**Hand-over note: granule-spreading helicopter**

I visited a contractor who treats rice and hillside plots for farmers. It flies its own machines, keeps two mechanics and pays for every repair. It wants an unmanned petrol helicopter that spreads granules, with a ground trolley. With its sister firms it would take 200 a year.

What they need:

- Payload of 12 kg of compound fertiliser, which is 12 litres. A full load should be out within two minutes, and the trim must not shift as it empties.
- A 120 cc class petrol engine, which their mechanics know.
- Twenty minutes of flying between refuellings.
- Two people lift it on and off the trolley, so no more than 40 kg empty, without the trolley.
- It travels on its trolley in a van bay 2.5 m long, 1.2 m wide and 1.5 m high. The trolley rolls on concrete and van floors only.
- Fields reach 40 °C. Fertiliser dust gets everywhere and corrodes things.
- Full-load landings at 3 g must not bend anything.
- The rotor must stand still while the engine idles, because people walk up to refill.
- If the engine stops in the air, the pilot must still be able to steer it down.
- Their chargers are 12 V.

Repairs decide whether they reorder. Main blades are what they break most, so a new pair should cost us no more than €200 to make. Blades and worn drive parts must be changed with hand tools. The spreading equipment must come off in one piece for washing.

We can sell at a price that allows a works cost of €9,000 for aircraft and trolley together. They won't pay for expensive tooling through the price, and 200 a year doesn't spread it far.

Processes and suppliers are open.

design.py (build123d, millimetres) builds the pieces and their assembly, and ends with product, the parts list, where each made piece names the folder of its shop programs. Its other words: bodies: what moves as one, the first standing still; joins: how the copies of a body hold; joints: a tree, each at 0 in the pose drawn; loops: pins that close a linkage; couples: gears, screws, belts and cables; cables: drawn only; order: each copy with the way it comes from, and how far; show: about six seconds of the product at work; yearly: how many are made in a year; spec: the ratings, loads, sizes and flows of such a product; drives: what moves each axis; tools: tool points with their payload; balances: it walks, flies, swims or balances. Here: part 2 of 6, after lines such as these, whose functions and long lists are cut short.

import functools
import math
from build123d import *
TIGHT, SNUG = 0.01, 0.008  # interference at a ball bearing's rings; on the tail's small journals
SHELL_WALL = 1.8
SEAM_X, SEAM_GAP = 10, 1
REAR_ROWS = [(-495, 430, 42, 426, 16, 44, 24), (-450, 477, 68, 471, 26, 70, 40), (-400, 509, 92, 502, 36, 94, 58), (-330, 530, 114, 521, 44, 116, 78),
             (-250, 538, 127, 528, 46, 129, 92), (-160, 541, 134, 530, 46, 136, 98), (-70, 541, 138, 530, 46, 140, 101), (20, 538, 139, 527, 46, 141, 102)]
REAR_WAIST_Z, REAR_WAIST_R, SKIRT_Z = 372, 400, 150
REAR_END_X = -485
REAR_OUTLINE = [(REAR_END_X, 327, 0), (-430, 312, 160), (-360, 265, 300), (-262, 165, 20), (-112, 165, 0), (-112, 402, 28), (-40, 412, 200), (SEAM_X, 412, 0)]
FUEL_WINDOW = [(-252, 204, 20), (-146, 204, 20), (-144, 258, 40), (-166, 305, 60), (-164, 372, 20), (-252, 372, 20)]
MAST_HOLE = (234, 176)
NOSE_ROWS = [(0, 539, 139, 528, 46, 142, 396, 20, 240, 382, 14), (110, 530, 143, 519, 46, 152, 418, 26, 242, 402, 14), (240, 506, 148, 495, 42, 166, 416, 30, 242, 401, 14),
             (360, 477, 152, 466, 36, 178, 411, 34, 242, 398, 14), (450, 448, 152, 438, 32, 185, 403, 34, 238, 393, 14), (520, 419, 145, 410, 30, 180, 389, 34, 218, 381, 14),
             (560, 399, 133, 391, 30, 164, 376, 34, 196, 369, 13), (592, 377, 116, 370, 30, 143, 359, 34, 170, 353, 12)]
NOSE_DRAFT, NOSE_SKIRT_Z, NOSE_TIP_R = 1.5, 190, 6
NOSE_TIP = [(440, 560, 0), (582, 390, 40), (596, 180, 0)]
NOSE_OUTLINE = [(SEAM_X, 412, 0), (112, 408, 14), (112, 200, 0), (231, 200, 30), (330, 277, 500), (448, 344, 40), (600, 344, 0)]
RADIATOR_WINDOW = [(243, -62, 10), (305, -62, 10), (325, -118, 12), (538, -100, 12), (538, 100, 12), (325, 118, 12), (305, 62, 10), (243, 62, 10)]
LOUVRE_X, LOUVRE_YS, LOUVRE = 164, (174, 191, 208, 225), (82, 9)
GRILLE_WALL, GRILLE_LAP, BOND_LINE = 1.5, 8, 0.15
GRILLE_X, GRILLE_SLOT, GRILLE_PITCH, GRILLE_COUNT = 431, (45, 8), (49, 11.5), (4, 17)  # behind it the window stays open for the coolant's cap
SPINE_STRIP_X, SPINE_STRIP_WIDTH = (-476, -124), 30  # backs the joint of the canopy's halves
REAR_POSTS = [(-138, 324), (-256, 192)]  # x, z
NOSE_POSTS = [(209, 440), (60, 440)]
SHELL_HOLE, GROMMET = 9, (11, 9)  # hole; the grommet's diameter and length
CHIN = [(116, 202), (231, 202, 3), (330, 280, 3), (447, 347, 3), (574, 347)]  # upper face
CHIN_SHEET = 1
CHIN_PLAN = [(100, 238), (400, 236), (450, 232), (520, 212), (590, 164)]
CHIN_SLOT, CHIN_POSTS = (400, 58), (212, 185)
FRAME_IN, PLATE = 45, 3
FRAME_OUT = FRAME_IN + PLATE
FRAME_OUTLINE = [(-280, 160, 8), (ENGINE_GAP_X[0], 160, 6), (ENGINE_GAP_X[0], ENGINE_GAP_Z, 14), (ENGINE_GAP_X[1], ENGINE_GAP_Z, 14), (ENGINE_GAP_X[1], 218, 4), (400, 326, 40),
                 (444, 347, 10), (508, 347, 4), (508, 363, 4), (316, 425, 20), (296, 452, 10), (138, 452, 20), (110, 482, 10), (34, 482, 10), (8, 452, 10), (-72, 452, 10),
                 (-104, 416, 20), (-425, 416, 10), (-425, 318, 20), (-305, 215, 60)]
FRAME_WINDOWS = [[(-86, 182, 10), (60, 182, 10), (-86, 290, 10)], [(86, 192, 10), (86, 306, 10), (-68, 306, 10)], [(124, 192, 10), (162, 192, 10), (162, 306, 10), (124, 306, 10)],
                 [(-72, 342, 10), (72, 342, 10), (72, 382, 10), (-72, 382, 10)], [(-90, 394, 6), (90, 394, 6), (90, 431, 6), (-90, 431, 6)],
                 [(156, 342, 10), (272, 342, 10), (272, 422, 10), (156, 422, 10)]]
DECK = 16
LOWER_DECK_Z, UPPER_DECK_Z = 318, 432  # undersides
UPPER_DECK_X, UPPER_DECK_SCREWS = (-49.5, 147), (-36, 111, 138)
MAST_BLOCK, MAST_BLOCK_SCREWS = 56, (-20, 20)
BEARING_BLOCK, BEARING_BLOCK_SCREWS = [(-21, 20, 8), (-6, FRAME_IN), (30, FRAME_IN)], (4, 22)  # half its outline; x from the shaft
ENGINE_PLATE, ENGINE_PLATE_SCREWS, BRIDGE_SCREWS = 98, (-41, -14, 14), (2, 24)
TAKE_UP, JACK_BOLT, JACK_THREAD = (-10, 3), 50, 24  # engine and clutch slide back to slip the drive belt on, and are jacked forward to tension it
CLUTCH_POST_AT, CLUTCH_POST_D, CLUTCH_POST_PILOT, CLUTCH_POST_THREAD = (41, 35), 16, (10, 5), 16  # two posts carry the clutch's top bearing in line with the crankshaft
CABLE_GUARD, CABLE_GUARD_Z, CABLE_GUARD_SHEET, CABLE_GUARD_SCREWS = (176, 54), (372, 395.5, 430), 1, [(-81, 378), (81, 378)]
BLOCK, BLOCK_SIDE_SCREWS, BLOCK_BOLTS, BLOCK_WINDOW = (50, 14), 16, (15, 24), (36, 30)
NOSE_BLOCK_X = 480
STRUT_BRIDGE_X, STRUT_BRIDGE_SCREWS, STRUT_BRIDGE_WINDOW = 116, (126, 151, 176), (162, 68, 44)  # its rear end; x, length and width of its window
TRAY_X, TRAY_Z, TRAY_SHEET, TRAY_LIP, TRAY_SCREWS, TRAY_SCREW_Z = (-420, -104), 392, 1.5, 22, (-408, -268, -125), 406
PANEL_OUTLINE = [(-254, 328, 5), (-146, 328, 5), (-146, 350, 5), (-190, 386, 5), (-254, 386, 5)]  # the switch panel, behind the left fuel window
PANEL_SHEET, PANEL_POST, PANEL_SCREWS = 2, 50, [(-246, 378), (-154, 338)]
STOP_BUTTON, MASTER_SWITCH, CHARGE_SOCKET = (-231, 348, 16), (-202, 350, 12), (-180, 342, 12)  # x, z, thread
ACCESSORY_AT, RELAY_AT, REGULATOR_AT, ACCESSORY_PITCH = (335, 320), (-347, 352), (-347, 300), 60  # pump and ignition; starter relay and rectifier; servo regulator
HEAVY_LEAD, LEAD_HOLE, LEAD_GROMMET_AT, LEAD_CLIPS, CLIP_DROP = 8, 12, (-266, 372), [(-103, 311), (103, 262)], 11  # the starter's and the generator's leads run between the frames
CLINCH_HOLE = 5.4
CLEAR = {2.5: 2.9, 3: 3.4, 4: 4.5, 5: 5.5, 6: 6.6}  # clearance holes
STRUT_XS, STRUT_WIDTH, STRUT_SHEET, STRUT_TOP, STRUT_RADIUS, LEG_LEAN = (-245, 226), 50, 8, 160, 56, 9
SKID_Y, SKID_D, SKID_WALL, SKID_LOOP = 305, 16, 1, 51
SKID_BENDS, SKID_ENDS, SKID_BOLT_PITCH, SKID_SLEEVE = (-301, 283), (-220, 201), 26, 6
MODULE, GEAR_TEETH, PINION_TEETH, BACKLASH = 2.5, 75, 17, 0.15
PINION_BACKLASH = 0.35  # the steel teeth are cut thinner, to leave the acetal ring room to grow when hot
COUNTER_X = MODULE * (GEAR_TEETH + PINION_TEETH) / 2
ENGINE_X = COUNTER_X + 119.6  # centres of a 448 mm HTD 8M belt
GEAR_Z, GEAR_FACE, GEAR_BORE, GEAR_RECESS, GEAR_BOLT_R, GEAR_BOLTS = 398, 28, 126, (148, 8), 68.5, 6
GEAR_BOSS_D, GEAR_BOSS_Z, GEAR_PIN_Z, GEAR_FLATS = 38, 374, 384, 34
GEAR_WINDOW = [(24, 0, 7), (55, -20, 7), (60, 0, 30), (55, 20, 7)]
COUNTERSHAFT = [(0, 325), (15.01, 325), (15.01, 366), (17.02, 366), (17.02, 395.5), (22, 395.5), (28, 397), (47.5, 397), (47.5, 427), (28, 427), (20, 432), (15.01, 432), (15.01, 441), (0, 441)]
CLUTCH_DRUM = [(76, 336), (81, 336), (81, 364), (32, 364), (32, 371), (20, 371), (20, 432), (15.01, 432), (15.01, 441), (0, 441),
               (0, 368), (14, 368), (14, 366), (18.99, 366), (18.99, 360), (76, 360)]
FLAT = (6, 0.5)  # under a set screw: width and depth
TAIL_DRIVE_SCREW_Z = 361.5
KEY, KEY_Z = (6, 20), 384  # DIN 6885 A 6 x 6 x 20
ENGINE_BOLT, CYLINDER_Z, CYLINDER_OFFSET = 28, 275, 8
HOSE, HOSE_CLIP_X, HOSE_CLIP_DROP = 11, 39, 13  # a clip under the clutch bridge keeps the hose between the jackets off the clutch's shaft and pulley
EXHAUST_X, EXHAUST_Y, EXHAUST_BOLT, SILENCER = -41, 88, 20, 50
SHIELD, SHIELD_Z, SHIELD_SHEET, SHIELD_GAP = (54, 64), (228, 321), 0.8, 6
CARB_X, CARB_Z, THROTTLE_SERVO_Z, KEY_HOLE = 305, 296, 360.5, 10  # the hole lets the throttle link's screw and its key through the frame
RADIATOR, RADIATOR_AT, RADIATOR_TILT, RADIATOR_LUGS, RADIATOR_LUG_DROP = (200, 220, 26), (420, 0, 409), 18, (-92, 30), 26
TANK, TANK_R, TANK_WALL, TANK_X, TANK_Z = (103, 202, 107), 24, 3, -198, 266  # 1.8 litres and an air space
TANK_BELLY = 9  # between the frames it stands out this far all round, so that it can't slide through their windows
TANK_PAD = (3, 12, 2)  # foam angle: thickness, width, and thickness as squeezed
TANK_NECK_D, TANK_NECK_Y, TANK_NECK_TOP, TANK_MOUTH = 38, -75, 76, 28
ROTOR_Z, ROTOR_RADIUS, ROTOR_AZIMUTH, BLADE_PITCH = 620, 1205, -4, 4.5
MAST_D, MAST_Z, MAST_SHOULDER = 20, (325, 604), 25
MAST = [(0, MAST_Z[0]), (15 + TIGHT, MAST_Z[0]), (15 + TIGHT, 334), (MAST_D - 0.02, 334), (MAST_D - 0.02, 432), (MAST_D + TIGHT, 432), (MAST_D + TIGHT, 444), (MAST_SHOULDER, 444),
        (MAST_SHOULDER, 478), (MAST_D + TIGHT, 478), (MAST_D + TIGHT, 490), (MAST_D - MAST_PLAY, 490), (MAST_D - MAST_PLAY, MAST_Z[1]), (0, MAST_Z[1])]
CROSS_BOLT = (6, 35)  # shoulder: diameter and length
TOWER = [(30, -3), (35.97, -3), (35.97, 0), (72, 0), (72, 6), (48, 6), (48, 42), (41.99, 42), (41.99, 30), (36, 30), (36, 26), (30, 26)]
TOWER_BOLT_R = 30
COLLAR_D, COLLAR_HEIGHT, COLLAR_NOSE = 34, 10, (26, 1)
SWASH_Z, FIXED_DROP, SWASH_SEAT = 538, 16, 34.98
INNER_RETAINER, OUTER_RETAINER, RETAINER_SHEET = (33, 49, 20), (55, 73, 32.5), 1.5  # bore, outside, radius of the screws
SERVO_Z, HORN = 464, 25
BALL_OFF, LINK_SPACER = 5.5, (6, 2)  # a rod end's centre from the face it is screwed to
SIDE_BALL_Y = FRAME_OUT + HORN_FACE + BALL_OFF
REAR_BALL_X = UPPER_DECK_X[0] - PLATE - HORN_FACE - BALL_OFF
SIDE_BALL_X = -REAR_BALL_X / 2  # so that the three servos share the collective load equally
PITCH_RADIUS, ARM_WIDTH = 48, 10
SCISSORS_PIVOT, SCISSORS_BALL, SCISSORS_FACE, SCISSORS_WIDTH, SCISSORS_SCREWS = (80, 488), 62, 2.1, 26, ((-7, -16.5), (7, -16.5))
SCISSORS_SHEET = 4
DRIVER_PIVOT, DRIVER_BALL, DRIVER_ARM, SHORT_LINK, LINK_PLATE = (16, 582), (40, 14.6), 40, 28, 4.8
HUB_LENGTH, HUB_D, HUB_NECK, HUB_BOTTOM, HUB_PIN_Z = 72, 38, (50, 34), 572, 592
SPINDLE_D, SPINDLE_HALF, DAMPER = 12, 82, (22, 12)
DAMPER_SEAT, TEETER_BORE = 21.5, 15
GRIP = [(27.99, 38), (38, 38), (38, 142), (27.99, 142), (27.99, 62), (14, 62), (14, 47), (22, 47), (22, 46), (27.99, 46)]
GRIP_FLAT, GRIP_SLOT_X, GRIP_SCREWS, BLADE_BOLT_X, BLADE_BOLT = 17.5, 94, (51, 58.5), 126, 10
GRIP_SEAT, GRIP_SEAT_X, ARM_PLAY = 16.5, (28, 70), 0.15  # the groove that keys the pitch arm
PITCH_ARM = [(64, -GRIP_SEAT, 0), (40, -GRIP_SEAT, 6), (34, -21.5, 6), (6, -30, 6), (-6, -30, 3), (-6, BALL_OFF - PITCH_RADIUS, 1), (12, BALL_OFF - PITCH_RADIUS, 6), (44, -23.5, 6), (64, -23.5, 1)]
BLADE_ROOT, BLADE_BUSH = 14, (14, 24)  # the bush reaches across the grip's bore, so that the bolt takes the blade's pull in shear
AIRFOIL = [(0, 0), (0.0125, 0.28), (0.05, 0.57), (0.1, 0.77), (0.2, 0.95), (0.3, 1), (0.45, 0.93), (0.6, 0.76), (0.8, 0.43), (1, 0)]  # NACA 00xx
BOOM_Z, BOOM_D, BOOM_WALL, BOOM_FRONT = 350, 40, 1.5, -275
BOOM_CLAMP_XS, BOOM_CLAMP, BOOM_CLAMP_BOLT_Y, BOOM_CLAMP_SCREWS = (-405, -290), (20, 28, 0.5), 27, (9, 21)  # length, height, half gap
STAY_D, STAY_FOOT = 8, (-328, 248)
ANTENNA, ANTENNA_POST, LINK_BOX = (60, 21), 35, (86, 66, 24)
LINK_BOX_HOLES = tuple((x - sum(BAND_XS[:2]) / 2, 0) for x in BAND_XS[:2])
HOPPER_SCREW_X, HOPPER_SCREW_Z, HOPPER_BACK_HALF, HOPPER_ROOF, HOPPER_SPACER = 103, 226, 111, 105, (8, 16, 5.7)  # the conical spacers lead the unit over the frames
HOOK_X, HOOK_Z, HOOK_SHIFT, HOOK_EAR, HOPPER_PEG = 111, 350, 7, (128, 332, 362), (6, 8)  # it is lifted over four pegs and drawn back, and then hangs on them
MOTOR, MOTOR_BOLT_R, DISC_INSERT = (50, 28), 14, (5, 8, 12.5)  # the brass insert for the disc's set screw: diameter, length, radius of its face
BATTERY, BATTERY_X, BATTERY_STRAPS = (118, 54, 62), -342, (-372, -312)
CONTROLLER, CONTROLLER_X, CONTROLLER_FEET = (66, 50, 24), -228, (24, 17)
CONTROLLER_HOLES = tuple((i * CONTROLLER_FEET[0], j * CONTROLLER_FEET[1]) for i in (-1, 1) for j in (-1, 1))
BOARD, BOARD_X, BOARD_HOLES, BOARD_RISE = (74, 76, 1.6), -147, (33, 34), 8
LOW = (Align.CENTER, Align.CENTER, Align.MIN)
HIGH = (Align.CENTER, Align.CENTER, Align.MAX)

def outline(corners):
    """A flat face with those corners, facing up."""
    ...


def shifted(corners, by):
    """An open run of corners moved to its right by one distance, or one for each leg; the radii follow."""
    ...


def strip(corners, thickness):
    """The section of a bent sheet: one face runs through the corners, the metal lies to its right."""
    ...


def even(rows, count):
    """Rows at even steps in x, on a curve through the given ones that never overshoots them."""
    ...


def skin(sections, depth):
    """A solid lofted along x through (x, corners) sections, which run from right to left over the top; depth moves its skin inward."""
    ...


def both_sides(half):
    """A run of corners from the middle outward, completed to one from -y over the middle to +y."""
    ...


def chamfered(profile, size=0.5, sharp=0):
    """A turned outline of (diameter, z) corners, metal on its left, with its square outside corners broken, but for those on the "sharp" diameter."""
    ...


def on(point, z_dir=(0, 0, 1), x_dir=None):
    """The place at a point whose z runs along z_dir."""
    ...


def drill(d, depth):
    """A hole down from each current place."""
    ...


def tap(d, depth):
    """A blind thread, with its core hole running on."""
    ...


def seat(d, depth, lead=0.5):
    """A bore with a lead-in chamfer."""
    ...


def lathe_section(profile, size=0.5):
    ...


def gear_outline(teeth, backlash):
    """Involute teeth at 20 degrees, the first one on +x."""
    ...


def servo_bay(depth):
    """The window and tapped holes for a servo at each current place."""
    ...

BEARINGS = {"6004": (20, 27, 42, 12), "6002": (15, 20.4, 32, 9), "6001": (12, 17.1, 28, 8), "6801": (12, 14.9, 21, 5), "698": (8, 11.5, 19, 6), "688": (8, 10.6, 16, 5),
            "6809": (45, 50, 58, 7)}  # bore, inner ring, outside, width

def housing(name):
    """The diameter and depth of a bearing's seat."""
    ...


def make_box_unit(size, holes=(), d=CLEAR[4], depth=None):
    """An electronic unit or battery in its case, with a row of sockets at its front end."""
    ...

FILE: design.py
def make_data_link():
    with BuildPart() as unit:
        add(make_box_unit(LINK_BOX, LINK_BOX_HOLES))
        with Locations((0, 0, LINK_BOX[2])):
            with GridLocations(LINK_BOX[0] / 3, 0, 2, 1):
                Box(2, LINK_BOX[1], 1.5, align=HIGH, mode=Mode.SUBTRACT)  # grooves across the lid
        with BuildSketch(Plane.XY.offset(LINK_BOX[2] - 6)):
            RectangleRounded(*LINK_BOX[:2], 3)
            RectangleRounded(LINK_BOX[0] - 1, LINK_BOX[1] - 1, 2.5, mode=Mode.SUBTRACT)
        extrude(amount=0.6, mode=Mode.SUBTRACT)  # the lid's seam
    return unit.part


@functools.cache
def make_buffer(tapped=True):
    with BuildPart() as buffer:
        Cylinder(5, 10, align=LOW)
        with Locations((0, 0, 10)):
            Cylinder(2, 6, align=LOW)
        if tapped:
            Cylinder(2, 5, align=LOW, mode=Mode.SUBTRACT)
    return buffer.part


@functools.cache
def make_switch():
    with BuildPart() as switch:  # its bush on z = 0, with the lever
        Box(15, 26, 20, align=HIGH)
        Cylinder(6, 10, align=LOW)
        Cone(2, 3, 26, align=LOW)
    return switch.part


def make_stop_button():
    with BuildPart() as button:  # its bezel on z = 0, under the mushroom head
        Cylinder(7.5, 34, align=HIGH)
        Cylinder(STOP_BUTTON[2] / 2, 12, align=HIGH)
        Cylinder(10, 5, align=LOW)
        Cylinder(5, 11, align=LOW)
        with Locations((0, 0, 11)):
            Cylinder(15, 9, align=LOW)
        fillet(button.edges().sort_by(Axis.Z)[-1], 5)
    return button.part


def make_charge_socket():
    with BuildPart() as socket:
        Cylinder(7.5, 16, align=HIGH)
        Cylinder(CHARGE_SOCKET[2] / 2, 10, align=LOW)
        with Locations((0, 0, 10)):
            drill(8, 8)
    return socket.part


def make_antenna():
    with BuildPart() as puck:
        Cylinder(ANTENNA[0] / 2, ANTENNA[1], align=LOW)
        fillet(puck.edges().sort_by(Axis.Z)[-1], 8)
        with BuildSketch(Plane.XY.offset(7)):
            Circle(ANTENNA[0] / 2)
            Circle(ANTENNA[0] / 2 - 0.6, mode=Mode.SUBTRACT)
        extrude(amount=0.6, mode=Mode.SUBTRACT)  # the seam between base and dome
        Cylinder(2, 8, align=HIGH)
    return puck.part


def make_fuel_cap():
    with BuildPart() as cap:  # an expanding bung, drawn tightened, with nipples for pickup, vent and filler
        Cylinder(TANK_MOUTH / 2 + 0.5, 12, align=HIGH)
        with Locations((0, 0, -TANK_WALL - 1)):
            Cone(TANK_MOUTH / 2, TANK_MOUTH / 2 + 1.5, 6, align=HIGH)
        with BuildSketch():
            Circle(22)
            with PolarLocations(23, 12):
                Circle(2.5, mode=Mode.SUBTRACT)
        extrude(amount=16)
        with PolarLocations(8, 3):
            Cylinder(2.5, 22, align=LOW)
    return cap.part


def make_spreader_motor():
    with BuildPart() as motor:
        Cylinder(MOTOR[0] / 2, MOTOR[1], align=HIGH)
        chamfer(motor.edges().sort_by(Axis.Z)[0], 2)
        Cylinder(8, 2, align=LOW)
        with PolarLocations(MOTOR_BOLT_R, 4, 45):
            drill(3, 6)
        with Locations((0, 0, 2)):
            drill(6.06, 14)
    return motor.part


def make_insert():
    with BuildPart() as insert:
        Cylinder(DISC_INSERT[0] / 2, DISC_INSERT[1], align=HIGH)
        drill(4, DISC_INSERT[1])
    return insert.part


def make_spreader_shaft():
    with BuildPart() as shaft:
        with Locations((0, 0, -11.95)):
            Cylinder(3, 31, align=LOW)
        with Locations((3.5, 0, 5)):
            Box(2, 6, 20, align=LOW, mode=Mode.SUBTRACT)
    return shaft.part


# The blade grips' thrust bearing, 51201
THRUST_BALL_BEARING_BORE = 12  # bore of the shaft washer
THRUST_BALL_BEARING_OD = 28  # outside diameter of the housing washer
THRUST_BALL_BEARING_H = 11  # height
THRUST_BALL_BEARING_HB = 14  # bore of the housing washer, clear of the shaft
THRUST_BALL_BEARING_R = 0.6  # smallest corner radius of the washers
THRUST_BALL_BEARING_BALL = 5.556  # ball diameter
THRUST_BALL_BEARING_N = 10  # balls


def thrust_ball_bearing_helper(bore, outside):
    with BuildPart() as washer:
        Cylinder(outside / 2, (THRUST_BALL_BEARING_H - 0.55 * THRUST_BALL_BEARING_BALL) / 2, align=(Align.CENTER, Align.CENTER, Align.MIN))
        Cylinder(bore / 2, THRUST_BALL_BEARING_H, mode=Mode.SUBTRACT)
        fillet(washer.edges().filter_by(GeomType.CIRCLE).group_by(Axis.Z)[0], THRUST_BALL_BEARING_R)
        with Locations((0, 0, THRUST_BALL_BEARING_H / 2 + 0.02 * THRUST_BALL_BEARING_BALL - 0.02)):
            Torus((THRUST_BALL_BEARING_BORE + THRUST_BALL_BEARING_OD) / 4, 0.52 * THRUST_BALL_BEARING_BALL, mode=Mode.SUBTRACT)  # the groove that the balls run in
    return washer.part


def make_thrust_ball_bearing_housing_washer():
    return thrust_ball_bearing_helper(THRUST_BALL_BEARING_HB, THRUST_BALL_BEARING_OD)


def make_thrust_ball_bearing_balls():
    with BuildPart() as balls:
        Cylinder((THRUST_BALL_BEARING_BORE + THRUST_BALL_BEARING_OD) / 4 + 0.58 * THRUST_BALL_BEARING_BALL, 0.35 * THRUST_BALL_BEARING_BALL)  # the cage
        Cylinder((THRUST_BALL_BEARING_BORE + THRUST_BALL_BEARING_OD) / 4 - 0.58 * THRUST_BALL_BEARING_BALL, THRUST_BALL_BEARING_H, mode=Mode.SUBTRACT)
        with PolarLocations((THRUST_BALL_BEARING_BORE + THRUST_BALL_BEARING_OD) / 4, THRUST_BALL_BEARING_N):
            Sphere(THRUST_BALL_BEARING_BALL / 2)
    return Pos(0, 0, THRUST_BALL_BEARING_H / 2) * balls.part


def make_thrust_ball_bearing_shaft_washer():
    return Location((0, 0, THRUST_BALL_BEARING_H), (180, 0, 0)) * thrust_ball_bearing_helper(THRUST_BALL_BEARING_BORE, THRUST_BALL_BEARING_OD - 0.2)


# ---- Shell
@functools.cache
def rear_body(depth=0.0):
    return skin([(x, both_sides([(0, top, 120), (ys, zs, r), (waist, REAR_WAIST_Z, REAR_WAIST_R), (skirt, SKIRT_Z)])) for x, top, ys, zs, r, waist, skirt in even(REAR_ROWS, 11)], depth)


@functools.cache
def nose_body(depth=0.0):
    lean = math.tan(math.radians(NOSE_DRAFT))
    sections = [(r[0], both_sides([(0, r[1], 400), r[2:5], r[5:8], r[8:], (r[8] + lean * (r[9] - NOSE_SKIRT_Z), NOSE_SKIRT_Z)])) for r in even(NOSE_ROWS, 13)]
    with BuildPart() as body:
        add(skin(sections, depth))
        with BuildSketch(Plane.XZ):
            add(outline(shifted(NOSE_TIP, depth) + [(700, 180), (700, 560)]))
        extrude(amount=300, both=True, mode=Mode.SUBTRACT)
        front = [e for f in body.faces() if f.geom_type in (GeomType.PLANE, GeomType.CYLINDER) and f.center().X > NOSE_ROWS[-2][0] for e in f.edges()]
        fillet([e for e in front if sum(e.is_same(other) for other in front) == 1 and e.bounding_box().max.Z > NOSE_SKIRT_Z + 10], NOSE_TIP_R - depth)
    return body.part


def mast_hole():
    """The opening round the swashplate, seen from above."""
    a, b = MAST_HOLE[0] / 2, MAST_HOLE[1] / 2
    return outline([(-a, -b, b - 1), (a, -b, b - 1), (a, b, b - 1), (-a, b, b - 1)])


@functools.cache
def make_rear_shell_right():
    with BuildPart() as shell:
        add(rear_body())
        add(rear_body(SHELL_WALL), mode=Mode.SUBTRACT)
        with BuildSketch(Plane.XZ.offset(BOND_LINE / 2)):
            add(outline(REAR_OUTLINE + [(SEAM_X, 560), (REAR_END_X, 560)]))
            add(outline(FUEL_WINDOW), mode=Mode.SUBTRACT)
            with Locations(*REAR_POSTS):
                Circle(SHELL_HOLE / 2, mode=Mode.SUBTRACT)
        extrude(amount=160, mode=Mode.INTERSECT)
        with BuildSketch(Plane.XY.offset(500)):
            add(mast_hole())
        extrude(amount=60, mode=Mode.SUBTRACT)
    return shell.part


def make_rear_shell_left():
    with BuildPart() as shell:
        add(mirror(make_rear_shell_right(), Plane.XZ, mode=Mode.PRIVATE))
    return shell.part


def make_spine_strip():
    with BuildPart() as strap:
        add(rear_body(SHELL_WALL + BOND_LINE))
        add(rear_body(SHELL_WALL + BOND_LINE + GRILLE_WALL), mode=Mode.SUBTRACT)
        with BuildSketch(Plane.XY.offset(REAR_WAIST_Z)):
            with Locations((sum(SPINE_STRIP_X) / 2, 0)):
                Rectangle(SPINE_STRIP_X[1] - SPINE_STRIP_X[0], SPINE_STRIP_WIDTH)
        extrude(amount=200, mode=Mode.INTERSECT)
    return strap.part


def make_nose_shell():
    with BuildPart() as shell:
        add(nose_body())
        add(nose_body(SHELL_WALL), mode=Mode.SUBTRACT)
        with BuildSketch(Plane.XZ):
            add(outline([(SEAM_X + SEAM_GAP, NOSE_OUTLINE[0][1])] + NOSE_OUTLINE[1:] + [(600, 560), (SEAM_X + SEAM_GAP, 560)]))
            with Locations(*NOSE_POSTS):
                Circle(SHELL_HOLE / 2, mode=Mode.SUBTRACT)
        extrude(amount=260, both=True, mode=Mode.INTERSECT)
        with BuildSketch(Plane.XY.offset(380)):
            add(mast_hole())
            add(outline(RADIATOR_WINDOW))
            with Locations(*[(LOUVRE_X, side * y) for y in LOUVRE_YS for side in (-1, 1)]):
                SlotOverall(*LOUVRE)
        extrude(amount=180, mode=Mode.SUBTRACT)
    return shell.part


def grille_slots():
    return [Pos(GRILLE_X, 0) * at for at in GridLocations(*GRILLE_PITCH, *GRILLE_COUNT).local_locations]


def make_grille():
    with BuildPart() as grille:
        add(nose_body(SHELL_WALL + BOND_LINE))
        add(nose_body(SHELL_WALL + BOND_LINE + GRILLE_WALL), mode=Mode.SUBTRACT)
        with BuildSketch(Plane.XY.offset(380)):
            (rear, half, _), (front, _, _) = RADIATOR_WINDOW[5], RADIATOR_WINDOW[4]
            with Locations((rear, 0)):
                Rectangle(front + GRILLE_LAP - rear, 2 * (half + GRILLE_LAP), align=(Align.MIN, Align.CENTER))
            with Locations(*grille_slots()):
                SlotOverall(*GRILLE_SLOT, mode=Mode.SUBTRACT)
        extrude(amount=140, mode=Mode.INTERSECT)
    return grille.part


def block_bolts(x=0):
    return [(x + i * BLOCK_BOLTS[0], j * BLOCK_BOLTS[1]) for i in (-1, 1) for j in (-1, 1)]


def make_chin_panel():
    with BuildPart() as panel:
        extrude(Plane.XZ * strip(CHIN, CHIN_SHEET), 240, both=True)
        with BuildSketch(Plane.XY.offset(190)):
            add(outline([(x, -y) for x, y in CHIN_PLAN] + CHIN_PLAN[::-1]))
            Rectangle(2 * CHIN_SLOT[0] - 40, 2 * CHIN_SLOT[1], mode=Mode.SUBTRACT)
            with GridLocations(0, 2 * EXHAUST_Y, 1, 2):
                SlotOverall(2 * (ENGINE_X + EXHAUST_X - 12), 36, mode=Mode.SUBTRACT)
            with Locations(*[(CHIN_POSTS[0], side * CHIN_POSTS[1]) for side in (-1, 1)]):
                Circle(CLEAR[4] / 2, mode=Mode.SUBTRACT)
            with Locations(*block_bolts(NOSE_BLOCK_X)):
                Circle(CLEAR[5] / 2, mode=Mode.SUBTRACT)
        extrude(amount=170, mode=Mode.INTERSECT)
        (x0, z0, _), (x1, z1, _) = CHIN[2:4]
        with BuildSketch(Plane((CHIN_SLOT[0], 0, z0 + (z1 - z0) * (CHIN_SLOT[0] - x0) / (x1 - x0)), x_dir=(x1 - x0, 0, z1 - z0), z_dir=(z0 - z1, 0, x1 - x0))):
            RectangleRounded(60, 2 * CHIN_SLOT[1], 12, align=(Align.MAX, Align.CENTER))
        extrude(amount=3, both=True, mode=Mode.SUBTRACT)
    return panel.part


# ---- Frame
def radiator_lugs():
    place = Pos(RADIATOR_AT) * Rot(0, RADIATOR_TILT, 0)
    return [(p.X, p.Z) for p in ((place * Pos(x, 0, -RADIATOR_LUG_DROP)).position for x in RADIATOR_LUGS)]


FOOT_SCREWS = [(x, LOWER_DECK_Z + DECK / 2) for x in (*MAST_BLOCK_SCREWS, *(COUNTER_X + x for x in BEARING_BLOCK_SCREWS))]
ENGINE_SLOTS = [(ENGINE_X + x, z + DECK / 2) for xs, z in ((ENGINE_PLATE_SCREWS, LOWER_DECK_Z), (BRIDGE_SCREWS, UPPER_DECK_Z)) for x in xs]
BRIDGE_SIDE_SCREWS = [(x, STRUT_TOP + BLOCK[1] / 2) for x in STRUT_BRIDGE_SCREWS]
FRAME_SCREWS = ([(x, UPPER_DECK_Z + DECK / 2) for x in UPPER_DECK_SCREWS]
                + [(x + i * BLOCK_SIDE_SCREWS, z + BLOCK[1] / 2) for x, z in ((STRUT_XS[0], STRUT_TOP), (NOSE_BLOCK_X, CHIN[-1][1])) for i in (-1, 1)]
                + [(x, BOOM_Z - z) for x in BOOM_CLAMP_XS for z in BOOM_CLAMP_SCREWS])
HOPPER_SCREWS, HOPPER_PEGS = [(i * HOPPER_SCREW_X, HOPPER_SCREW_Z) for i in (-1, 1)], [(i * HOOK_X + HOOK_SHIFT, HOOK_Z) for i in (-1, 1)]
ACCESSORY_SCREWS, RELAY_SCREWS, REGULATOR_SCREWS = ([(x + i * ACCESSORY_PITCH / 2, z) for i in (-1, 1)] for x, z in (ACCESSORY_AT, RELAY_AT, REGULATOR_AT))
FRAME_NUTS = HOPPER_SCREWS + REAR_POSTS + NOSE_POSTS[:1] + ACCESSORY_SCREWS + RELAY_SCREWS + CABLE_GUARD_SCREWS
LEFT_NUTS = REGULATOR_SCREWS + PANEL_SCREWS  # on the right these holes stay empty
SERVO_BAYS = [Pos(x, z, PLATE) * Rot(0, 0, 180) for x, z in ((SIDE_BALL_X + HORN, SERVO_Z), (CARB_X, THROTTLE_SERVO_Z))]
CLUTCH_POSTS = [(CLUTCH_POST_AT[0], side * CLUTCH_POST_AT[1]) for side in (-1, 1)]


@functools.cache
def make_side_frame():
    """Drawn flat: its x is the aircraft's x, its y the aircraft's z."""
    with BuildPart() as frame:
        with BuildSketch():
            add(outline(FRAME_OUTLINE))
            add([outline(window) for window in FRAME_WINDOWS], mode=Mode.SUBTRACT)
            with Locations((TANK_X, TANK_Z)):
                RectangleRounded(TANK[0] + 2 * TANK_PAD[2], TANK[2] + 2 * TANK_PAD[2], TANK_R + TANK_PAD[2], mode=Mode.SUBTRACT)
                RectangleRounded(TANK_NECK_D + 8, TANK_NECK_TOP + 3, 4, align=(Align.CENTER, Align.MIN), mode=Mode.SUBTRACT)  # lets the tank's neck through
            with Locations(*FRAME_SCREWS, *BRIDGE_SIDE_SCREWS, *FOOT_SCREWS, *radiator_lugs(), *LEAD_CLIPS, STAY_FOOT, NOSE_POSTS[1], *[(x, TRAY_SCREW_Z) for x in TRAY_SCREWS]):
                Circle(CLEAR[4] / 2, mode=Mode.SUBTRACT)
            with Locations(*[(x + sum(TAKE_UP) / 2, z) for x, z in ENGINE_SLOTS]):
                SlotCenterToCenter(TAKE_UP[1] - TAKE_UP[0], CLEAR[4], mode=Mode.SUBTRACT)
            for spots, d in ((FRAME_NUTS + LEFT_NUTS, CLINCH_HOLE), (HOPPER_PEGS, CLEAR[5]), ([LEAD_GROMMET_AT], LEAD_HOLE), ([(CARB_X + HORN, CARB_Z)], KEY_HOLE)):
                with Locations(*spots):
                    Circle(d / 2, mode=Mode.SUBTRACT)
        extrude(amount=PLATE)
        with Locations(*SERVO_BAYS):
            servo_bay(PLATE)
    return frame.part


def side_holes(xs, z):
    return [on((x, side * FRAME_IN, z), (0, side, 0)) for x in xs for side in (-1, 1)]


def bearing_seat(name):
    seat(*housing(name))
    drill(BEARINGS[name][2] - 6, DECK)


def make_mast_block():
    with BuildPart() as block:
        Box(MAST_BLOCK, 2 * FRAME_IN, DECK, align=LOW)
        with Locations((0, 0, DECK)):
            bearing_seat("6002")
        with Locations(*side_holes(MAST_BLOCK_SCREWS, DECK / 2)):
            tap(4, 11)
    return block.part


def make_bearing_block():
    """Under the countershaft."""
    with BuildPart() as block:
        extrude(outline(BEARING_BLOCK + [(x, -y, *radius) for x, y, *radius in BEARING_BLOCK[::-1]]), DECK, dir=(0, 0, 1))
        with Locations((0, 0, DECK)):
            bearing_seat("6002")
        with Locations(*side_holes(BEARING_BLOCK_SCREWS, DECK / 2)):
            tap(4, 12)
    return block.part


def post_seats():
    with Locations(*[(x, y, DECK) for x, y in CLUTCH_POSTS]):
        seat(*CLUTCH_POST_PILOT)
        drill(CLEAR[6], DECK)


def make_engine_plate():
    with BuildPart() as plate:
        Box(ENGINE_PLATE, 2 * FRAME_IN, DECK, align=LOW)
        with Locations(on((0, 0, 0), (0, 0, -1))):
            seat(40, DECK)  # the engine's spigot
        with Locations(*[(i * ENGINE_BOLT, j * ENGINE_BOLT, DECK) for i in (-1, 1) for j in (-1, 1)]):
            drill(11, 6.5)
            drill(CLEAR[6], DECK)
        post_seats()
        with Locations(*side_holes(ENGINE_PLATE_SCREWS, DECK / 2)):
            tap(4, 12)
        with Locations(on((-ENGINE_PLATE / 2, 0, DECK / 2), (-1, 0, 0))):
            tap(6, JACK_THREAD)
    return plate.part


def make_clutch_bridge():
    """Drawn with its bearing's seat upward; it lies upside down on the posts."""
    half = BEARING_BLOCK[:2] + [(ENGINE_PLATE / 2, FRAME_IN)]
    with BuildPart() as bridge:
        extrude(outline(half + [(x, -y, *radius) for x, y, *radius in half[::-1]]), DECK, dir=(0, 0, 1))
        with Locations((0, 0, DECK)):
            bearing_seat("6002")
        post_seats()
        with Locations((HOSE_CLIP_X, 0, DECK)):
            tap(4, 8)
        with Locations(*side_holes(BRIDGE_SCREWS, DECK / 2)):
            tap(4, 12)
    return bridge.part


def clutch_post_profile():
    (pilot, length), span = CLUTCH_POST_PILOT, UPPER_DECK_Z - LOWER_DECK_Z - DECK
    return [(0, 0.5 - length), (pilot - 0.02, 0.5 - length), (pilot - 0.02, 0), (CLUTCH_POST_D, 0), (CLUTCH_POST_D, span), (pilot - 0.02, span), (pilot - 0.02, span + length - 0.5), (0, span + length - 0.5)]


@functools.cache
def make_clutch_post():
    profile = clutch_post_profile()
    with BuildPart() as post:
        revolve(lathe_section(profile, size=0.3))
        with Locations(on((0, 0, profile[0][1]), (0, 0, -1)), on((0, 0, profile[-1][1]))):
            tap(6, CLUTCH_POST_THREAD)
    return post.part


def make_upper_deck():
    with BuildPart() as deck:
        with Locations((sum(UPPER_DECK_X) / 2, 0, 0)):
            Box(UPPER_DECK_X[1] - UPPER_DECK_X[0], 2 * FRAME_IN, DECK, align=LOW)
        for x, name in ((0, "6004"), (COUNTER_X, "6002")):
            with Locations(on((x, 0, 0), (0, 0, -1))):
                bearing_seat(name)
        with Locations((0, 0, DECK)):
            seat(36, 1)  # the tower's spigot
            with PolarLocations(TOWER_BOLT_R, 3):
                drill(5, DECK)
            with Locations(*[(SCISSORS_PIVOT[0] + x, y) for x, y in SCISSORS_SCREWS]):
                drill(4, DECK)
        with Locations(*side_holes((*UPPER_DECK_SCREWS, NOSE_POSTS[1][0]), DECK / 2), *[on((UPPER_DECK_X[0], side * HORN, DECK / 2), (-1, 0, 0)) for side in (-1, 1)]):
            tap(4, 11)
    return deck.part


@functools.cache
def make_cross_block():
    with BuildPart() as block:
        with BuildSketch():
            Rectangle(BLOCK[0], 2 * FRAME_IN)
            RectangleRounded(*BLOCK_WINDOW, 8, mode=Mode.SUBTRACT)
            with Locations(*block_bolts()):
                Circle(2.5, mode=Mode.SUBTRACT)
        extrude(amount=BLOCK[1])
        with Locations(*side_holes((-BLOCK_SIDE_SCREWS, BLOCK_SIDE_SCREWS), BLOCK[1] / 2)):
            tap(4, 11)
    return block.part


def make_strut_bridge():
    """Carries the front strut under the frames' gap."""
    x, *window = STRUT_BRIDGE_WINDOW
    with BuildPart() as bridge:
        with BuildSketch():
            with Locations((STRUT_BRIDGE_X, 0)):
                Rectangle(STRUT_XS[1] + BLOCK[0] / 2 - STRUT_BRIDGE_X, 2 * FRAME_IN, align=(Align.MIN, Align.CENTER))
            with Locations((x, 0)):
                RectangleRounded(*window, 8, mode=Mode.SUBTRACT)
            with Locations((STRUT_XS[1], 0)):
                RectangleRounded(*BLOCK_WINDOW, 8, mode=Mode.SUBTRACT)
            with Locations(*block_bolts(STRUT_XS[1])):
                Circle(2.5, mode=Mode.SUBTRACT)
        extrude(amount=BLOCK[1])
        with Locations(*side_holes(STRUT_BRIDGE_SCREWS, BLOCK[1] / 2)):
            tap(4, 11)
    return bridge.part


def make_switch_panel():
    """Drawn flat, like the frames."""
    with BuildPart() as panel:
        with BuildSketch():
            add(outline(PANEL_OUTLINE))
            for x, z, d in (STOP_BUTTON, MASTER_SWITCH, CHARGE_SOCKET):
                with Locations((x, z)):
                    Circle(d / 2 + 0.1, mode=Mode.SUBTRACT)
            with Locations(*PANEL_SCREWS):
                Circle(CLEAR[4] / 2, mode=Mode.SUBTRACT)
        extrude(amount=PANEL_SHEET)
    return panel.part


@functools.cache
def make_boom_clamp():
    """One half, lying under the boom, whose axis is x."""
    length, height, gap = BOOM_CLAMP
    with BuildPart() as clamp:
        with BuildSketch(Plane.YZ):
            with Locations((0, -(height + gap) / 2)):
                Rectangle(2 * FRAME_IN, height - gap)
            Circle(BOOM_D / 2, mode=Mode.SUBTRACT)
        extrude(amount=length / 2, both=True)
        with GridLocations(0, 2 * BOOM_CLAMP_BOLT_Y, 1, 2):
            drill(CLEAR[5], height)
        with Locations(*[place for z in BOOM_CLAMP_SCREWS for place in side_holes([0], -z)]):
            tap(4, 11)
    return clamp.part


def tray_holes():
    feet = [(CONTROLLER_X + x, y) for x, y in CONTROLLER_HOLES]
    stops = [(BATTERY_X + i * (BATTERY[0] / 2 + 3.6), j * BATTERY[1] / 4) for i in (-1, 1) for j in (-1, 1)]
    return feet, [(BOARD_X + i * BOARD_HOLES[0], j * BOARD_HOLES[1]) for i in (-1, 1) for j in (-1, 1)] + stops


TRAY_SECTION = [(FRAME_IN, TRAY_LIP), (FRAME_IN, 0, 2 * TRAY_SHEET), (-FRAME_IN, 0, 2 * TRAY_SHEET), (-FRAME_IN, TRAY_LIP)]


def make_tray():
    with BuildPart() as tray:
        extrude(Plane.YZ.offset(TRAY_X[0]) * strip(TRAY_SECTION, TRAY_SHEET), TRAY_X[1] - TRAY_X[0], dir=(1, 0, 0))
        with BuildSketch():
            for holes, d in zip(tray_holes(), (4, 3)):
                with Locations(*holes):
                    Circle(CLEAR[d] / 2)
            with Locations(*[(x, side * (BATTERY[1] / 2 + 1)) for x in BATTERY_STRAPS for side in (-1, 1)]):
                SlotOverall(21, 4)
            with Locations(*[(x, side * BOOM_CLAMP_BOLT_Y) for x in BOOM_CLAMP_XS for side in (-1, 1)]):
                Circle(3.5)  # for the key of the boom's clamps
        extrude(amount=TRAY_SHEET, mode=Mode.SUBTRACT)
        with Locations(*side_holes(TRAY_SCREWS, TRAY_SCREW_Z - TRAY_Z)):
            drill(CLINCH_HOLE, TRAY_SHEET)
    return tray.part


CABLE_GUARD_SECTION = [(FRAME_OUT, CABLE_GUARD_Z[0]), (FRAME_OUT, CABLE_GUARD_Z[1], 2 * CABLE_GUARD_SHEET), (FRAME_OUT + CABLE_GUARD[1], CABLE_GUARD_Z[1], CABLE_GUARD_SHEET),
                       (FRAME_OUT + CABLE_GUARD[1], CABLE_GUARD_Z[2])]
SHIELD_X = ENGINE_X + EXHAUST_X - SILENCER - SHIELD_GAP - SHIELD_SHEET
SHIELD_SECTION = [(SHIELD_X, SHIELD_Z[0]), (SHIELD_X, SHIELD_Z[1], 2 * SHIELD_SHEET), (SHIELD_X + SHIELD[0], SHIELD_Z[1])]


@functools.cache
def make_cable_guard():
    """A tray round the main gear's rim: it keeps the leads, the fuel line and the hopper's dust out of the teeth."""
    with BuildPart() as guard:
        extrude(Plane.YZ * strip(CABLE_GUARD_SECTION, CABLE_GUARD_SHEET), CABLE_GUARD[0] / 2, both=True)
        with Locations(*[on((x, FRAME_OUT, z), (0, -1, 0)) for x, z in CABLE_GUARD_SCREWS]):
            drill(CLEAR[4], CABLE_GUARD_SHEET)
    return guard.part


@functools.cache
def make_heat_shield():
    """Behind and over a silencer: it screens the fuel line, the leads and the drive belt."""
    with BuildPart() as shield:
        extrude(Plane.XZ * strip(SHIELD_SECTION, SHIELD_SHEET), SHIELD[1] / 2, both=True)
        with Locations(*[on((SHIELD_X, side * EXHAUST_BOLT, CYLINDER_Z), (-1, 0, 0)) for side in (-1, 1)]):
            drill(CLEAR[5], SHIELD_SHEET)
    return shield.part


def make_power_board():
    with BuildPart() as board:
        with BuildSketch():
            RectangleRounded(*BOARD[:2], 3)
            with GridLocations(2 * BOARD_HOLES[0], 2 * BOARD_HOLES[1], 2, 2):
                Circle(1.6, mode=Mode.SUBTRACT)
        extrude(amount=BOARD[2])
    return board.part


def tank_body(depth=0.0):
    with BuildPart() as body:
        Box(*(size - 2 * depth for size in TANK))
        fillet(body.edges(), TANK_R - depth)
        half = FRAME_IN - TANK_PAD[0] - depth
        with BuildSketch(Plane.XZ):
            RectangleRounded(TANK[0] + 2 * (TANK_BELLY - depth), TANK[2] + 2 * (TANK_BELLY - depth), TANK_R + TANK_BELLY - depth)
        extrude(amount=half, both=True)
        for pick, radius in ((Face.outer_wire, 4.5 - depth), (lambda face: face.inner_wires()[0], 2 + depth)):
            fillet([e for face in body.faces().filter_by(Plane.XZ) if abs(abs(face.center().Y) - half) < 0.01 for e in pick(face).edges()], radius)
        with Locations((0, TANK_NECK_Y, 0)):
            Cylinder(TANK_NECK_D / 2 - depth, TANK_NECK_TOP - depth, align=LOW)
        neck = [f for f in body.faces().filter_by(GeomType.CYLINDER) if f.bounding_box().max.Z > TANK_NECK_TOP - depth - 1][0]
        fillet([e for e in neck.edges() if e.bounding_box().max.Z < TANK[2] / 2 + 1], 2 + depth)
        fillet(body.faces().sort_by(Axis.Z)[-1].edges(), 4.5 - depth)
    return body.part


def make_fuel_tank():
    with BuildPart() as tank:
        add(tank_body())
        add(tank_body(TANK_WALL), mode=Mode.SUBTRACT)
        with Locations((0, TANK_NECK_Y, TANK_NECK_TOP)):
            drill(TANK_MOUTH, 2 * TANK_WALL)
    return tank.part


# ---- Landing gear
def skid_place(side):
    """A skid's own x runs forward, its y up the strut's leg, from the middle of its lower run."""
    return Pos(0, side * SKID_Y, SKID_D / 2) * Rot(90 + side * LEG_LEAN, 0, 0)


def skid_bolts():
    return [(x + i * SKID_BOLT_PITCH / 2, rise) for x in STRUT_XS for i in (-1, 1) for rise in (0, 2 * SKID_LOOP)]


def strut_section():
    foot = (skid_place(1) * Pos(0, -5.5, SKID_D / 2)).position
    knee = foot.Y - (STRUT_TOP - foot.Z) * math.tan(math.radians(LEG_LEAN))
    return [(-foot.Y, foot.Z), (-knee, STRUT_TOP, STRUT_RADIUS), (knee, STRUT_TOP, STRUT_RADIUS), (foot.Y, foot.Z)]


def strut_holes():
    """Place and screw size of each."""
    return ([(Pos(x, y, STRUT_TOP), 5) for x, y in block_bolts()] + [(Pos(CHIN_POSTS[0] - STRUT_XS[1], side * CHIN_POSTS[1], STRUT_TOP), 4) for side in (-1, 1)]
            + [(skid_place(side) * on((x - STRUT_XS[0], rise, side * SKID_D / 2), (0, 0, -side)), 4) for side in (-1, 1) for x, rise in skid_bolts()[:4]])


@functools.cache
def make_strut():
    with BuildPart() as strut:
        extrude(Plane.YZ * strip(strut_section(), STRUT_SHEET), STRUT_WIDTH / 2, both=True)
        for at, d in strut_holes():
            with Locations(at):
                Cylinder(CLEAR[d] / 2, 2 * STRUT_SHEET + 2, mode=Mode.SUBTRACT)
    return strut.part


@functools.cache
def make_skid():
    (rear, front), rise = SKID_BENDS, 2 * SKID_LOOP
    with BuildPart() as skid:
        with BuildLine():
            Line((SKID_ENDS[0], rise), (rear, rise))
            ThreePointArc((rear, rise), (rear - SKID_LOOP, SKID_LOOP), (rear, 0))
            Line((rear, 0), (front, 0))
            ThreePointArc((front, 0), (front + SKID_LOOP, SKID_LOOP), (front, rise))
            Line((front, rise), (SKID_ENDS[1], rise))
        with BuildSketch(Plane((SKID_ENDS[0], rise, 0), z_dir=(-1, 0, 0))):
            Circle(SKID_D / 2)
            Circle(SKID_D / 2 - SKID_WALL, mode=Mode.SUBTRACT)
        sweep()
        with Locations(*skid_bolts()):
            Cylinder(SKID_SLEEVE / 2 + 0.05, SKID_D + 2, mode=Mode.SUBTRACT)
    return skid.part


# ---- Clutch and reduction
def make_clutch_drum():
    """In one piece with its shaft."""
    with BuildPart() as drum:
        revolve(lathe_section(CLUTCH_DRUM))
        with BuildSketch(Plane((0, 6.5, KEY_Z), x_dir=(0, 0, 1), z_dir=(0, 1, 0))):
            SlotOverall(KEY[1], KEY[0])
        extrude(amount=5, mode=Mode.SUBTRACT)
    return drum.part


def screw_flat(d, z, turn=0):
    """A flat for a set screw on a shaft along z, facing +x or turned from there."""
    with Locations(Rot(0, 0, turn) * Pos(d / 2 - FLAT[1] + 1, 0, z)):
        Box(2, d, FLAT[0], mode=Mode.SUBTRACT)


def make_countershaft():
    (_, low), (_, high) = COUNTERSHAFT[7:9]
    with BuildPart() as shaft:
        revolve(lathe_section(COUNTERSHAFT))
        with BuildSketch(Plane.XY.offset(low)):
            Circle(COUNTERSHAFT[7][0])
            add(gear_outline(PINION_TEETH, PINION_BACKLASH), mode=Mode.SUBTRACT)
        extrude(amount=high - low, mode=Mode.SUBTRACT)
        screw_flat(BEARINGS["6002"][0], TAIL_DRIVE_SCREW_Z)
    return shaft.part


def make_main_gear():
    with BuildPart() as gear:
        extrude(gear_outline(GEAR_TEETH, BACKLASH), GEAR_FACE, dir=(0, 0, 1))
        with Locations(on((0, 0, 0), (0, 0, -1))):
            seat(*GEAR_RECESS)
        with Locations((0, 0, GEAR_FACE)):
            drill(GEAR_BORE, GEAR_FACE)
            with PolarLocations(GEAR_BOLT_R, GEAR_BOLTS, 30):
                drill(CLEAR[4], GEAR_FACE)
    return gear.part

def gear_hub_profile():
    (d, depth), low, top = GEAR_RECESS, GEAR_BOSS_Z - GEAR_Z, UPPER_DECK_Z - GEAR_Z
    return [(MAST_D, low), (GEAR_BOSS_D, low), (GEAR_BOSS_D, 0), (d - 0.06, 0), (d - 0.06, depth), (26, depth), (26, top), (MAST_D, top)]


def make_gear_hub():
    with BuildPart() as hub:
        revolve(lathe_section(gear_hub_profile()))
        with BuildSketch():
            with PolarLocations(0, GEAR_BOLTS):
                add(outline(GEAR_WINDOW))
            with PolarLocations(GEAR_BOLT_R, GEAR_BOLTS, 30):
                Circle(2)
        extrude(amount=GEAR_RECESS[1], mode=Mode.SUBTRACT)
        with Locations(*[(0, side * (GEAR_FLATS / 2 + 5), -4) for side in (-1, 1)]):
            Box(30, 10, 30, align=HIGH, mode=Mode.SUBTRACT)
        with Locations(on((0, GEAR_FLATS / 2, GEAR_PIN_Z - GEAR_Z), (0, 1, 0))):
            drill(CROSS_BOLT[0], GEAR_FLATS)
    return hub.part


# ---- Mast, swashplate and head
def make_mast():
    """Its shoulder lies between the deck's bearing and the tower's."""
    with BuildPart() as mast:
        revolve(lathe_section(MAST, size=0.3))
        with Locations(*[on((0, MAST_D / 2, z), (0, 1, 0)) for z in (GEAR_PIN_Z, HUB_PIN_Z)]):
            Cylinder(CROSS_BOLT[0] / 2, 3 * MAST_D, mode=Mode.SUBTRACT)
    return mast.part


def make_tower():
    with BuildPart() as tower:
        revolve(lathe_section(TOWER))
        with PolarLocations(TOWER_BOLT_R, 3):
            Cylinder(CLEAR[5] / 2, TOWER[4][1], align=LOW, mode=Mode.SUBTRACT)
    return tower.part


def collar_profile():
    nose, rise = COLLAR_NOSE
    return [(MAST_D, 0), (nose, 0), (nose, rise), (COLLAR_D, rise), (COLLAR_D, COLLAR_HEIGHT), (MAST_D, COLLAR_HEIGHT)]


def make_mast_collar():
    with BuildPart() as collar:
        revolve(lathe_section(collar_profile()))
        with Locations(*[on((side * COLLAR_D / 2, 0, (COLLAR_HEIGHT + COLLAR_NOSE[1]) / 2), (side, 0, 0)) for side in (-1, 1)]):
            drill(4, COLLAR_D / 2)
    return collar.part


def make_turning_ring():
    """Round the swashplate's ball: two arms for the pitch links, two lugs for the drivers."""
    bore, inner, _, width = BEARINGS["6809"]
    lug_y, top = DRIVER_BALL[1] - 4.5, 8
    with BuildPart() as ring:
        with BuildSketch(Plane.XY.offset(-5)) as plan:
            Circle(inner / 2 - 0.5)
            Rectangle(ARM_WIDTH, 2 * (PITCH_RADIUS - BALL_OFF))
            with PolarLocations(0, 2):
                Rectangle(DRIVER_BALL[0] + 6, lug_y, align=Align.MIN)
            fillet([v for v in plan.vertices() if abs(math.hypot(v.X, v.Y) - inner / 2 + 0.5) < 0.01 and min(abs(v.X), abs(v.Y)) > 1 or abs(v.Y) < 0.01 and abs(v.X) < inner / 2], 4.5)
        extrude(amount=5 + top)
        Cylinder(inner / 2 - 1, FIXED_DROP + 2 - width, align=HIGH)
        Cylinder((bore + TIGHT) / 2, FIXED_DROP + 2, align=HIGH)
        with Locations(on((0, 0, -FIXED_DROP - 2), (0, 0, -1))):
            seat(SWASH_SEAT, FIXED_DROP + 2 + 6, 0.3)
            drill(32, 40)
            with PolarLocations(INNER_RETAINER[2], 4, 45):
                tap(2.5, 6)
        with Locations(*[on((0, side * (PITCH_RADIUS - BALL_OFF), 0), (0, side, 0)) for side in (-1, 1)]):
            tap(4, 9)
        with Locations(*[on((side * DRIVER_BALL[0], side * lug_y, 0), (0, side, 0)) for side in (-1, 1)]):
            drill(4, lug_y)
    return ring.part


def make_fixed_ring():
    outside, width = housing("6809")
    side_face, rear_face, front, rim = SIDE_BALL_Y - BALL_OFF, REAR_BALL_X + BALL_OFF, SCISSORS_BALL + 5, OUTER_RETAINER[1] / 2
    with BuildPart() as ring:
        with BuildSketch() as plan:
            Circle(rim)
            arm = [(SIDE_BALL_X - 27, 28), (SIDE_BALL_X - ARM_WIDTH / 2, 52, 8), (SIDE_BALL_X - ARM_WIDTH / 2, side_face), (SIDE_BALL_X + ARM_WIDTH / 2, side_face),
                   (SIDE_BALL_X + ARM_WIDTH / 2, 46, 12), (SIDE_BALL_X - 14, 18)]
            add([outline([(x, side * y, *radius) for x, y, *radius in arm]) for side in (-1, 1)])
            with Locations(((front + rear_face) / 2, 0)):
                Rectangle(front - rear_face, ARM_WIDTH)
            fillet([v for v in plan.vertices() if abs(math.hypot(v.X, v.Y) - rim) < 0.01], 8)
        extrude(amount=5, both=True)
        with Locations((0, 0, 5)):
            seat(outside, width)
            drill(outside - 4, 10)
            with PolarLocations(OUTER_RETAINER[2], 4, 45):
                tap(2.5, 6)
        with Locations(on((SIDE_BALL_X, side_face, 0), (0, 1, 0)), on((SIDE_BALL_X, -side_face, 0), (0, -1, 0)), on((rear_face, 0, 0), (-1, 0, 0))):
            tap(4, 9)
        with Locations(on((SCISSORS_BALL, ARM_WIDTH / 2, 0), (0, 1, 0))):
            drill(4, ARM_WIDTH)
    return ring.part


def make_retainer(bore, outside, radius):
    """Holds one ring of the swashplate's bearing against its shoulder."""
    with BuildPart() as retainer:
        with BuildSketch():
            Circle(outside / 2)
            Circle(bore / 2, mode=Mode.SUBTRACT)
            with PolarLocations(radius, 4, 45):
                Circle(CLEAR[2.5] / 2, mode=Mode.SUBTRACT)
        extrude(amount=RETAINER_SHEET)
    return retainer.part


def make_inner_retainer():
    return make_retainer(*INNER_RETAINER)


def make_outer_retainer():
    return make_retainer(*OUTER_RETAINER)


SCISSORS_RISE = SCISSORS_PIVOT[1] - UPPER_DECK_Z - DECK
SCISSORS_SECTION = [(SCISSORS_FACE, SCISSORS_RISE + 6), (SCISSORS_FACE, 0, 2 * SCISSORS_SHEET), (-26, 0)]


def make_scissors_bracket():
    """Carries the link that keeps the swashplate's outer ring from turning."""
    with BuildPart() as bracket:
        extrude(Plane.YZ * strip(SCISSORS_SECTION, SCISSORS_SHEET), SCISSORS_WIDTH / 2, both=True)
        with Locations(on((0, SCISSORS_FACE, SCISSORS_RISE), (0, 1, 0))):
            drill(4, SCISSORS_SHEET)
        with Locations(*[(x, y, SCISSORS_SHEET) for x, y in SCISSORS_SCREWS]):
            drill(CLEAR[4], SCISSORS_SHEET)
    return bracket.part


def make_servo_plate():
    """Drawn flat, round the rear servo's output."""
    drop = SERVO_Z - UPPER_DECK_Z
    with BuildPart() as plate:
        with BuildSketch():
            add(outline([(-HORN - 32, -drop, 3), (19.5, -drop, 3), (19.5, 15, 4), (-42, 15, 6), (-HORN - 32, -12, 6)]))
            with Locations(*[(-HORN + side * HORN, DECK / 2 - drop) for side in (-1, 1)]):
                Circle(CLEAR[4] / 2, mode=Mode.SUBTRACT)
        extrude(amount=-PLATE)
        servo_bay(PLATE)
    return plate.part


def make_rotor_hub():
    """Its origin is the middle of the spindle."""
    low = HUB_BOTTOM - ROTOR_Z
    with BuildPart() as hub:
        with BuildSketch(Plane.YZ) as front:
            Circle(HUB_D / 2)
            Rectangle(HUB_NECK[1], -low, align=(Align.CENTER, Align.MAX))
            fillet([v for v in front.vertices() if low < v.Y < -1], 12)
        extrude(amount=HUB_NECK[0] / 2, both=True)
        Cylinder(HUB_D / 2, HUB_LENGTH, rotation=(0, 90, 0))
        with Locations(*[on((side * HUB_LENGTH / 2, 0, 0), (side, 0, 0)) for side in (-1, 1)]):
            seat(DAMPER_SEAT, DAMPER[1])
            drill(TEETER_BORE, HUB_LENGTH / 2)
        with Locations(on((0, 0, low), (0, 0, -1))):
            seat(MAST_D, MAST_Z[1] - HUB_BOTTOM)
        with Locations(on((0, HUB_NECK[1] / 2, HUB_PIN_Z - ROTOR_Z), (0, 1, 0))):
            drill(CROSS_BOLT[0], HUB_NECK[1])
        with Locations(*[on((side * DRIVER_PIVOT[0], side * HUB_NECK[1] / 2, DRIVER_PIVOT[1] - ROTOR_Z), (0, side, 0)) for side in (-1, 1)]):
            tap(4, 8)
    return hub.part


def make_spindle():
    with BuildPart() as spindle:
        Cylinder((SPINDLE_D + TIGHT) / 2, 2 * SPINDLE_HALF)
        chamfer(spindle.edges().filter_by(GeomType.CIRCLE), 0.3)
        with Locations(*[on((0, 0, side * SPINDLE_HALF), (0, 0, side)) for side in (-1, 1)]):
            tap(8, 20)
    return spindle.part


@functools.cache
def make_blade_grip():
    with BuildPart() as grip:
        revolve(Plane.ZX * outline(chamfered(GRIP, sharp=GRIP[5][0])), Axis.X)
        with BuildSketch(Plane.XZ):
            with Locations((GRIP_SLOT_X + 40, 0)):
                SlotOverall(80, BLADE_ROOT + 0.1)
        extrude(amount=20, both=True, mode=Mode.SUBTRACT)
        with Locations(*[(BLADE_BOLT_X + 5, 0, side * (GRIP_FLAT + 2)) for side in (-1, 1)]):
            Box(40, 30, 4, mode=Mode.SUBTRACT)
        with Locations((BLADE_BOLT_X, 0, GRIP_FLAT)):
            drill(BLADE_BOLT, 2 * GRIP_FLAT)
        with BuildSketch(Plane.XZ.offset(GRIP_SEAT)):
            with Locations((sum(GRIP_SEAT_X) / 2, 0)):
                SlotOverall(GRIP_SEAT_X[1] - GRIP_SEAT_X[0], ARM_WIDTH + ARM_PLAY)
        extrude(amount=4, mode=Mode.SUBTRACT)
        with Locations(*[on((x, -GRIP_SEAT, 0), (0, -1, 0)) for x in GRIP_SCREWS]):
            drill(4, GRIP_SEAT)
    return grip.part


@functools.cache
def make_pitch_arm():
    with BuildPart() as arm:
        extrude(outline(PITCH_ARM), ARM_WIDTH / 2, both=True)
        with Locations(*[on((x, PITCH_ARM[-1][1], 0), (0, -1, 0)) for x in GRIP_SCREWS]):
            drill(CLEAR[4], 8)
        with Locations(on((0, BALL_OFF - PITCH_RADIUS, 0), (0, -1, 0))):
            drill(4, 14)
    return arm.part


def blade_body(rows, root):
    """A whole blade along x, symmetric about z = 0 and flat at its root; its leading edge is toward -y."""
    sections = []
    for x, lead, trail, thick, edge in rows:
        upper, lower = ([Vector(x, lead + (trail - lead) * u, side * (edge + (thick - edge) * v) / 2) for u, v in AIRFOIL] for side in (1, -1))
        faces = [Edge.make_spline(points, parameters=[math.sqrt(u) for u, _ in AIRFOIL]) for points in (upper, lower)]
        sections.append(Wire([faces[0], Edge.make_line(upper[-1], lower[-1]), faces[1], Edge.make_line(lower[0], upper[0])]))
    with BuildPart() as blade:
        add(Solid.make_loft(sections, ruled=True))
        Box(3 * ROTOR_RADIUS, 200, root, mode=Mode.INTERSECT)
    return blade.part


def afterbody_plan(edge):
    """What lies behind the spar's rear edge."""
    return outline(edge + [(edge[-1][0] + 5, edge[-1][1]), (edge[-1][0] + 5, 100), (edge[0][0], 100)])


def tongue(edge, size, gap=0.0):
    """The strip along the straight run of the spar's rear edge."""
    with BuildPart() as bar:
        with Locations((0, edge[1][1] - 1, 0)):
            Box(3 * ROTOR_RADIUS, size[1] + 1 + 2 * gap, size[0] + gap, align=(Align.CENTER, Align.MIN, Align.CENTER))
    return bar.part
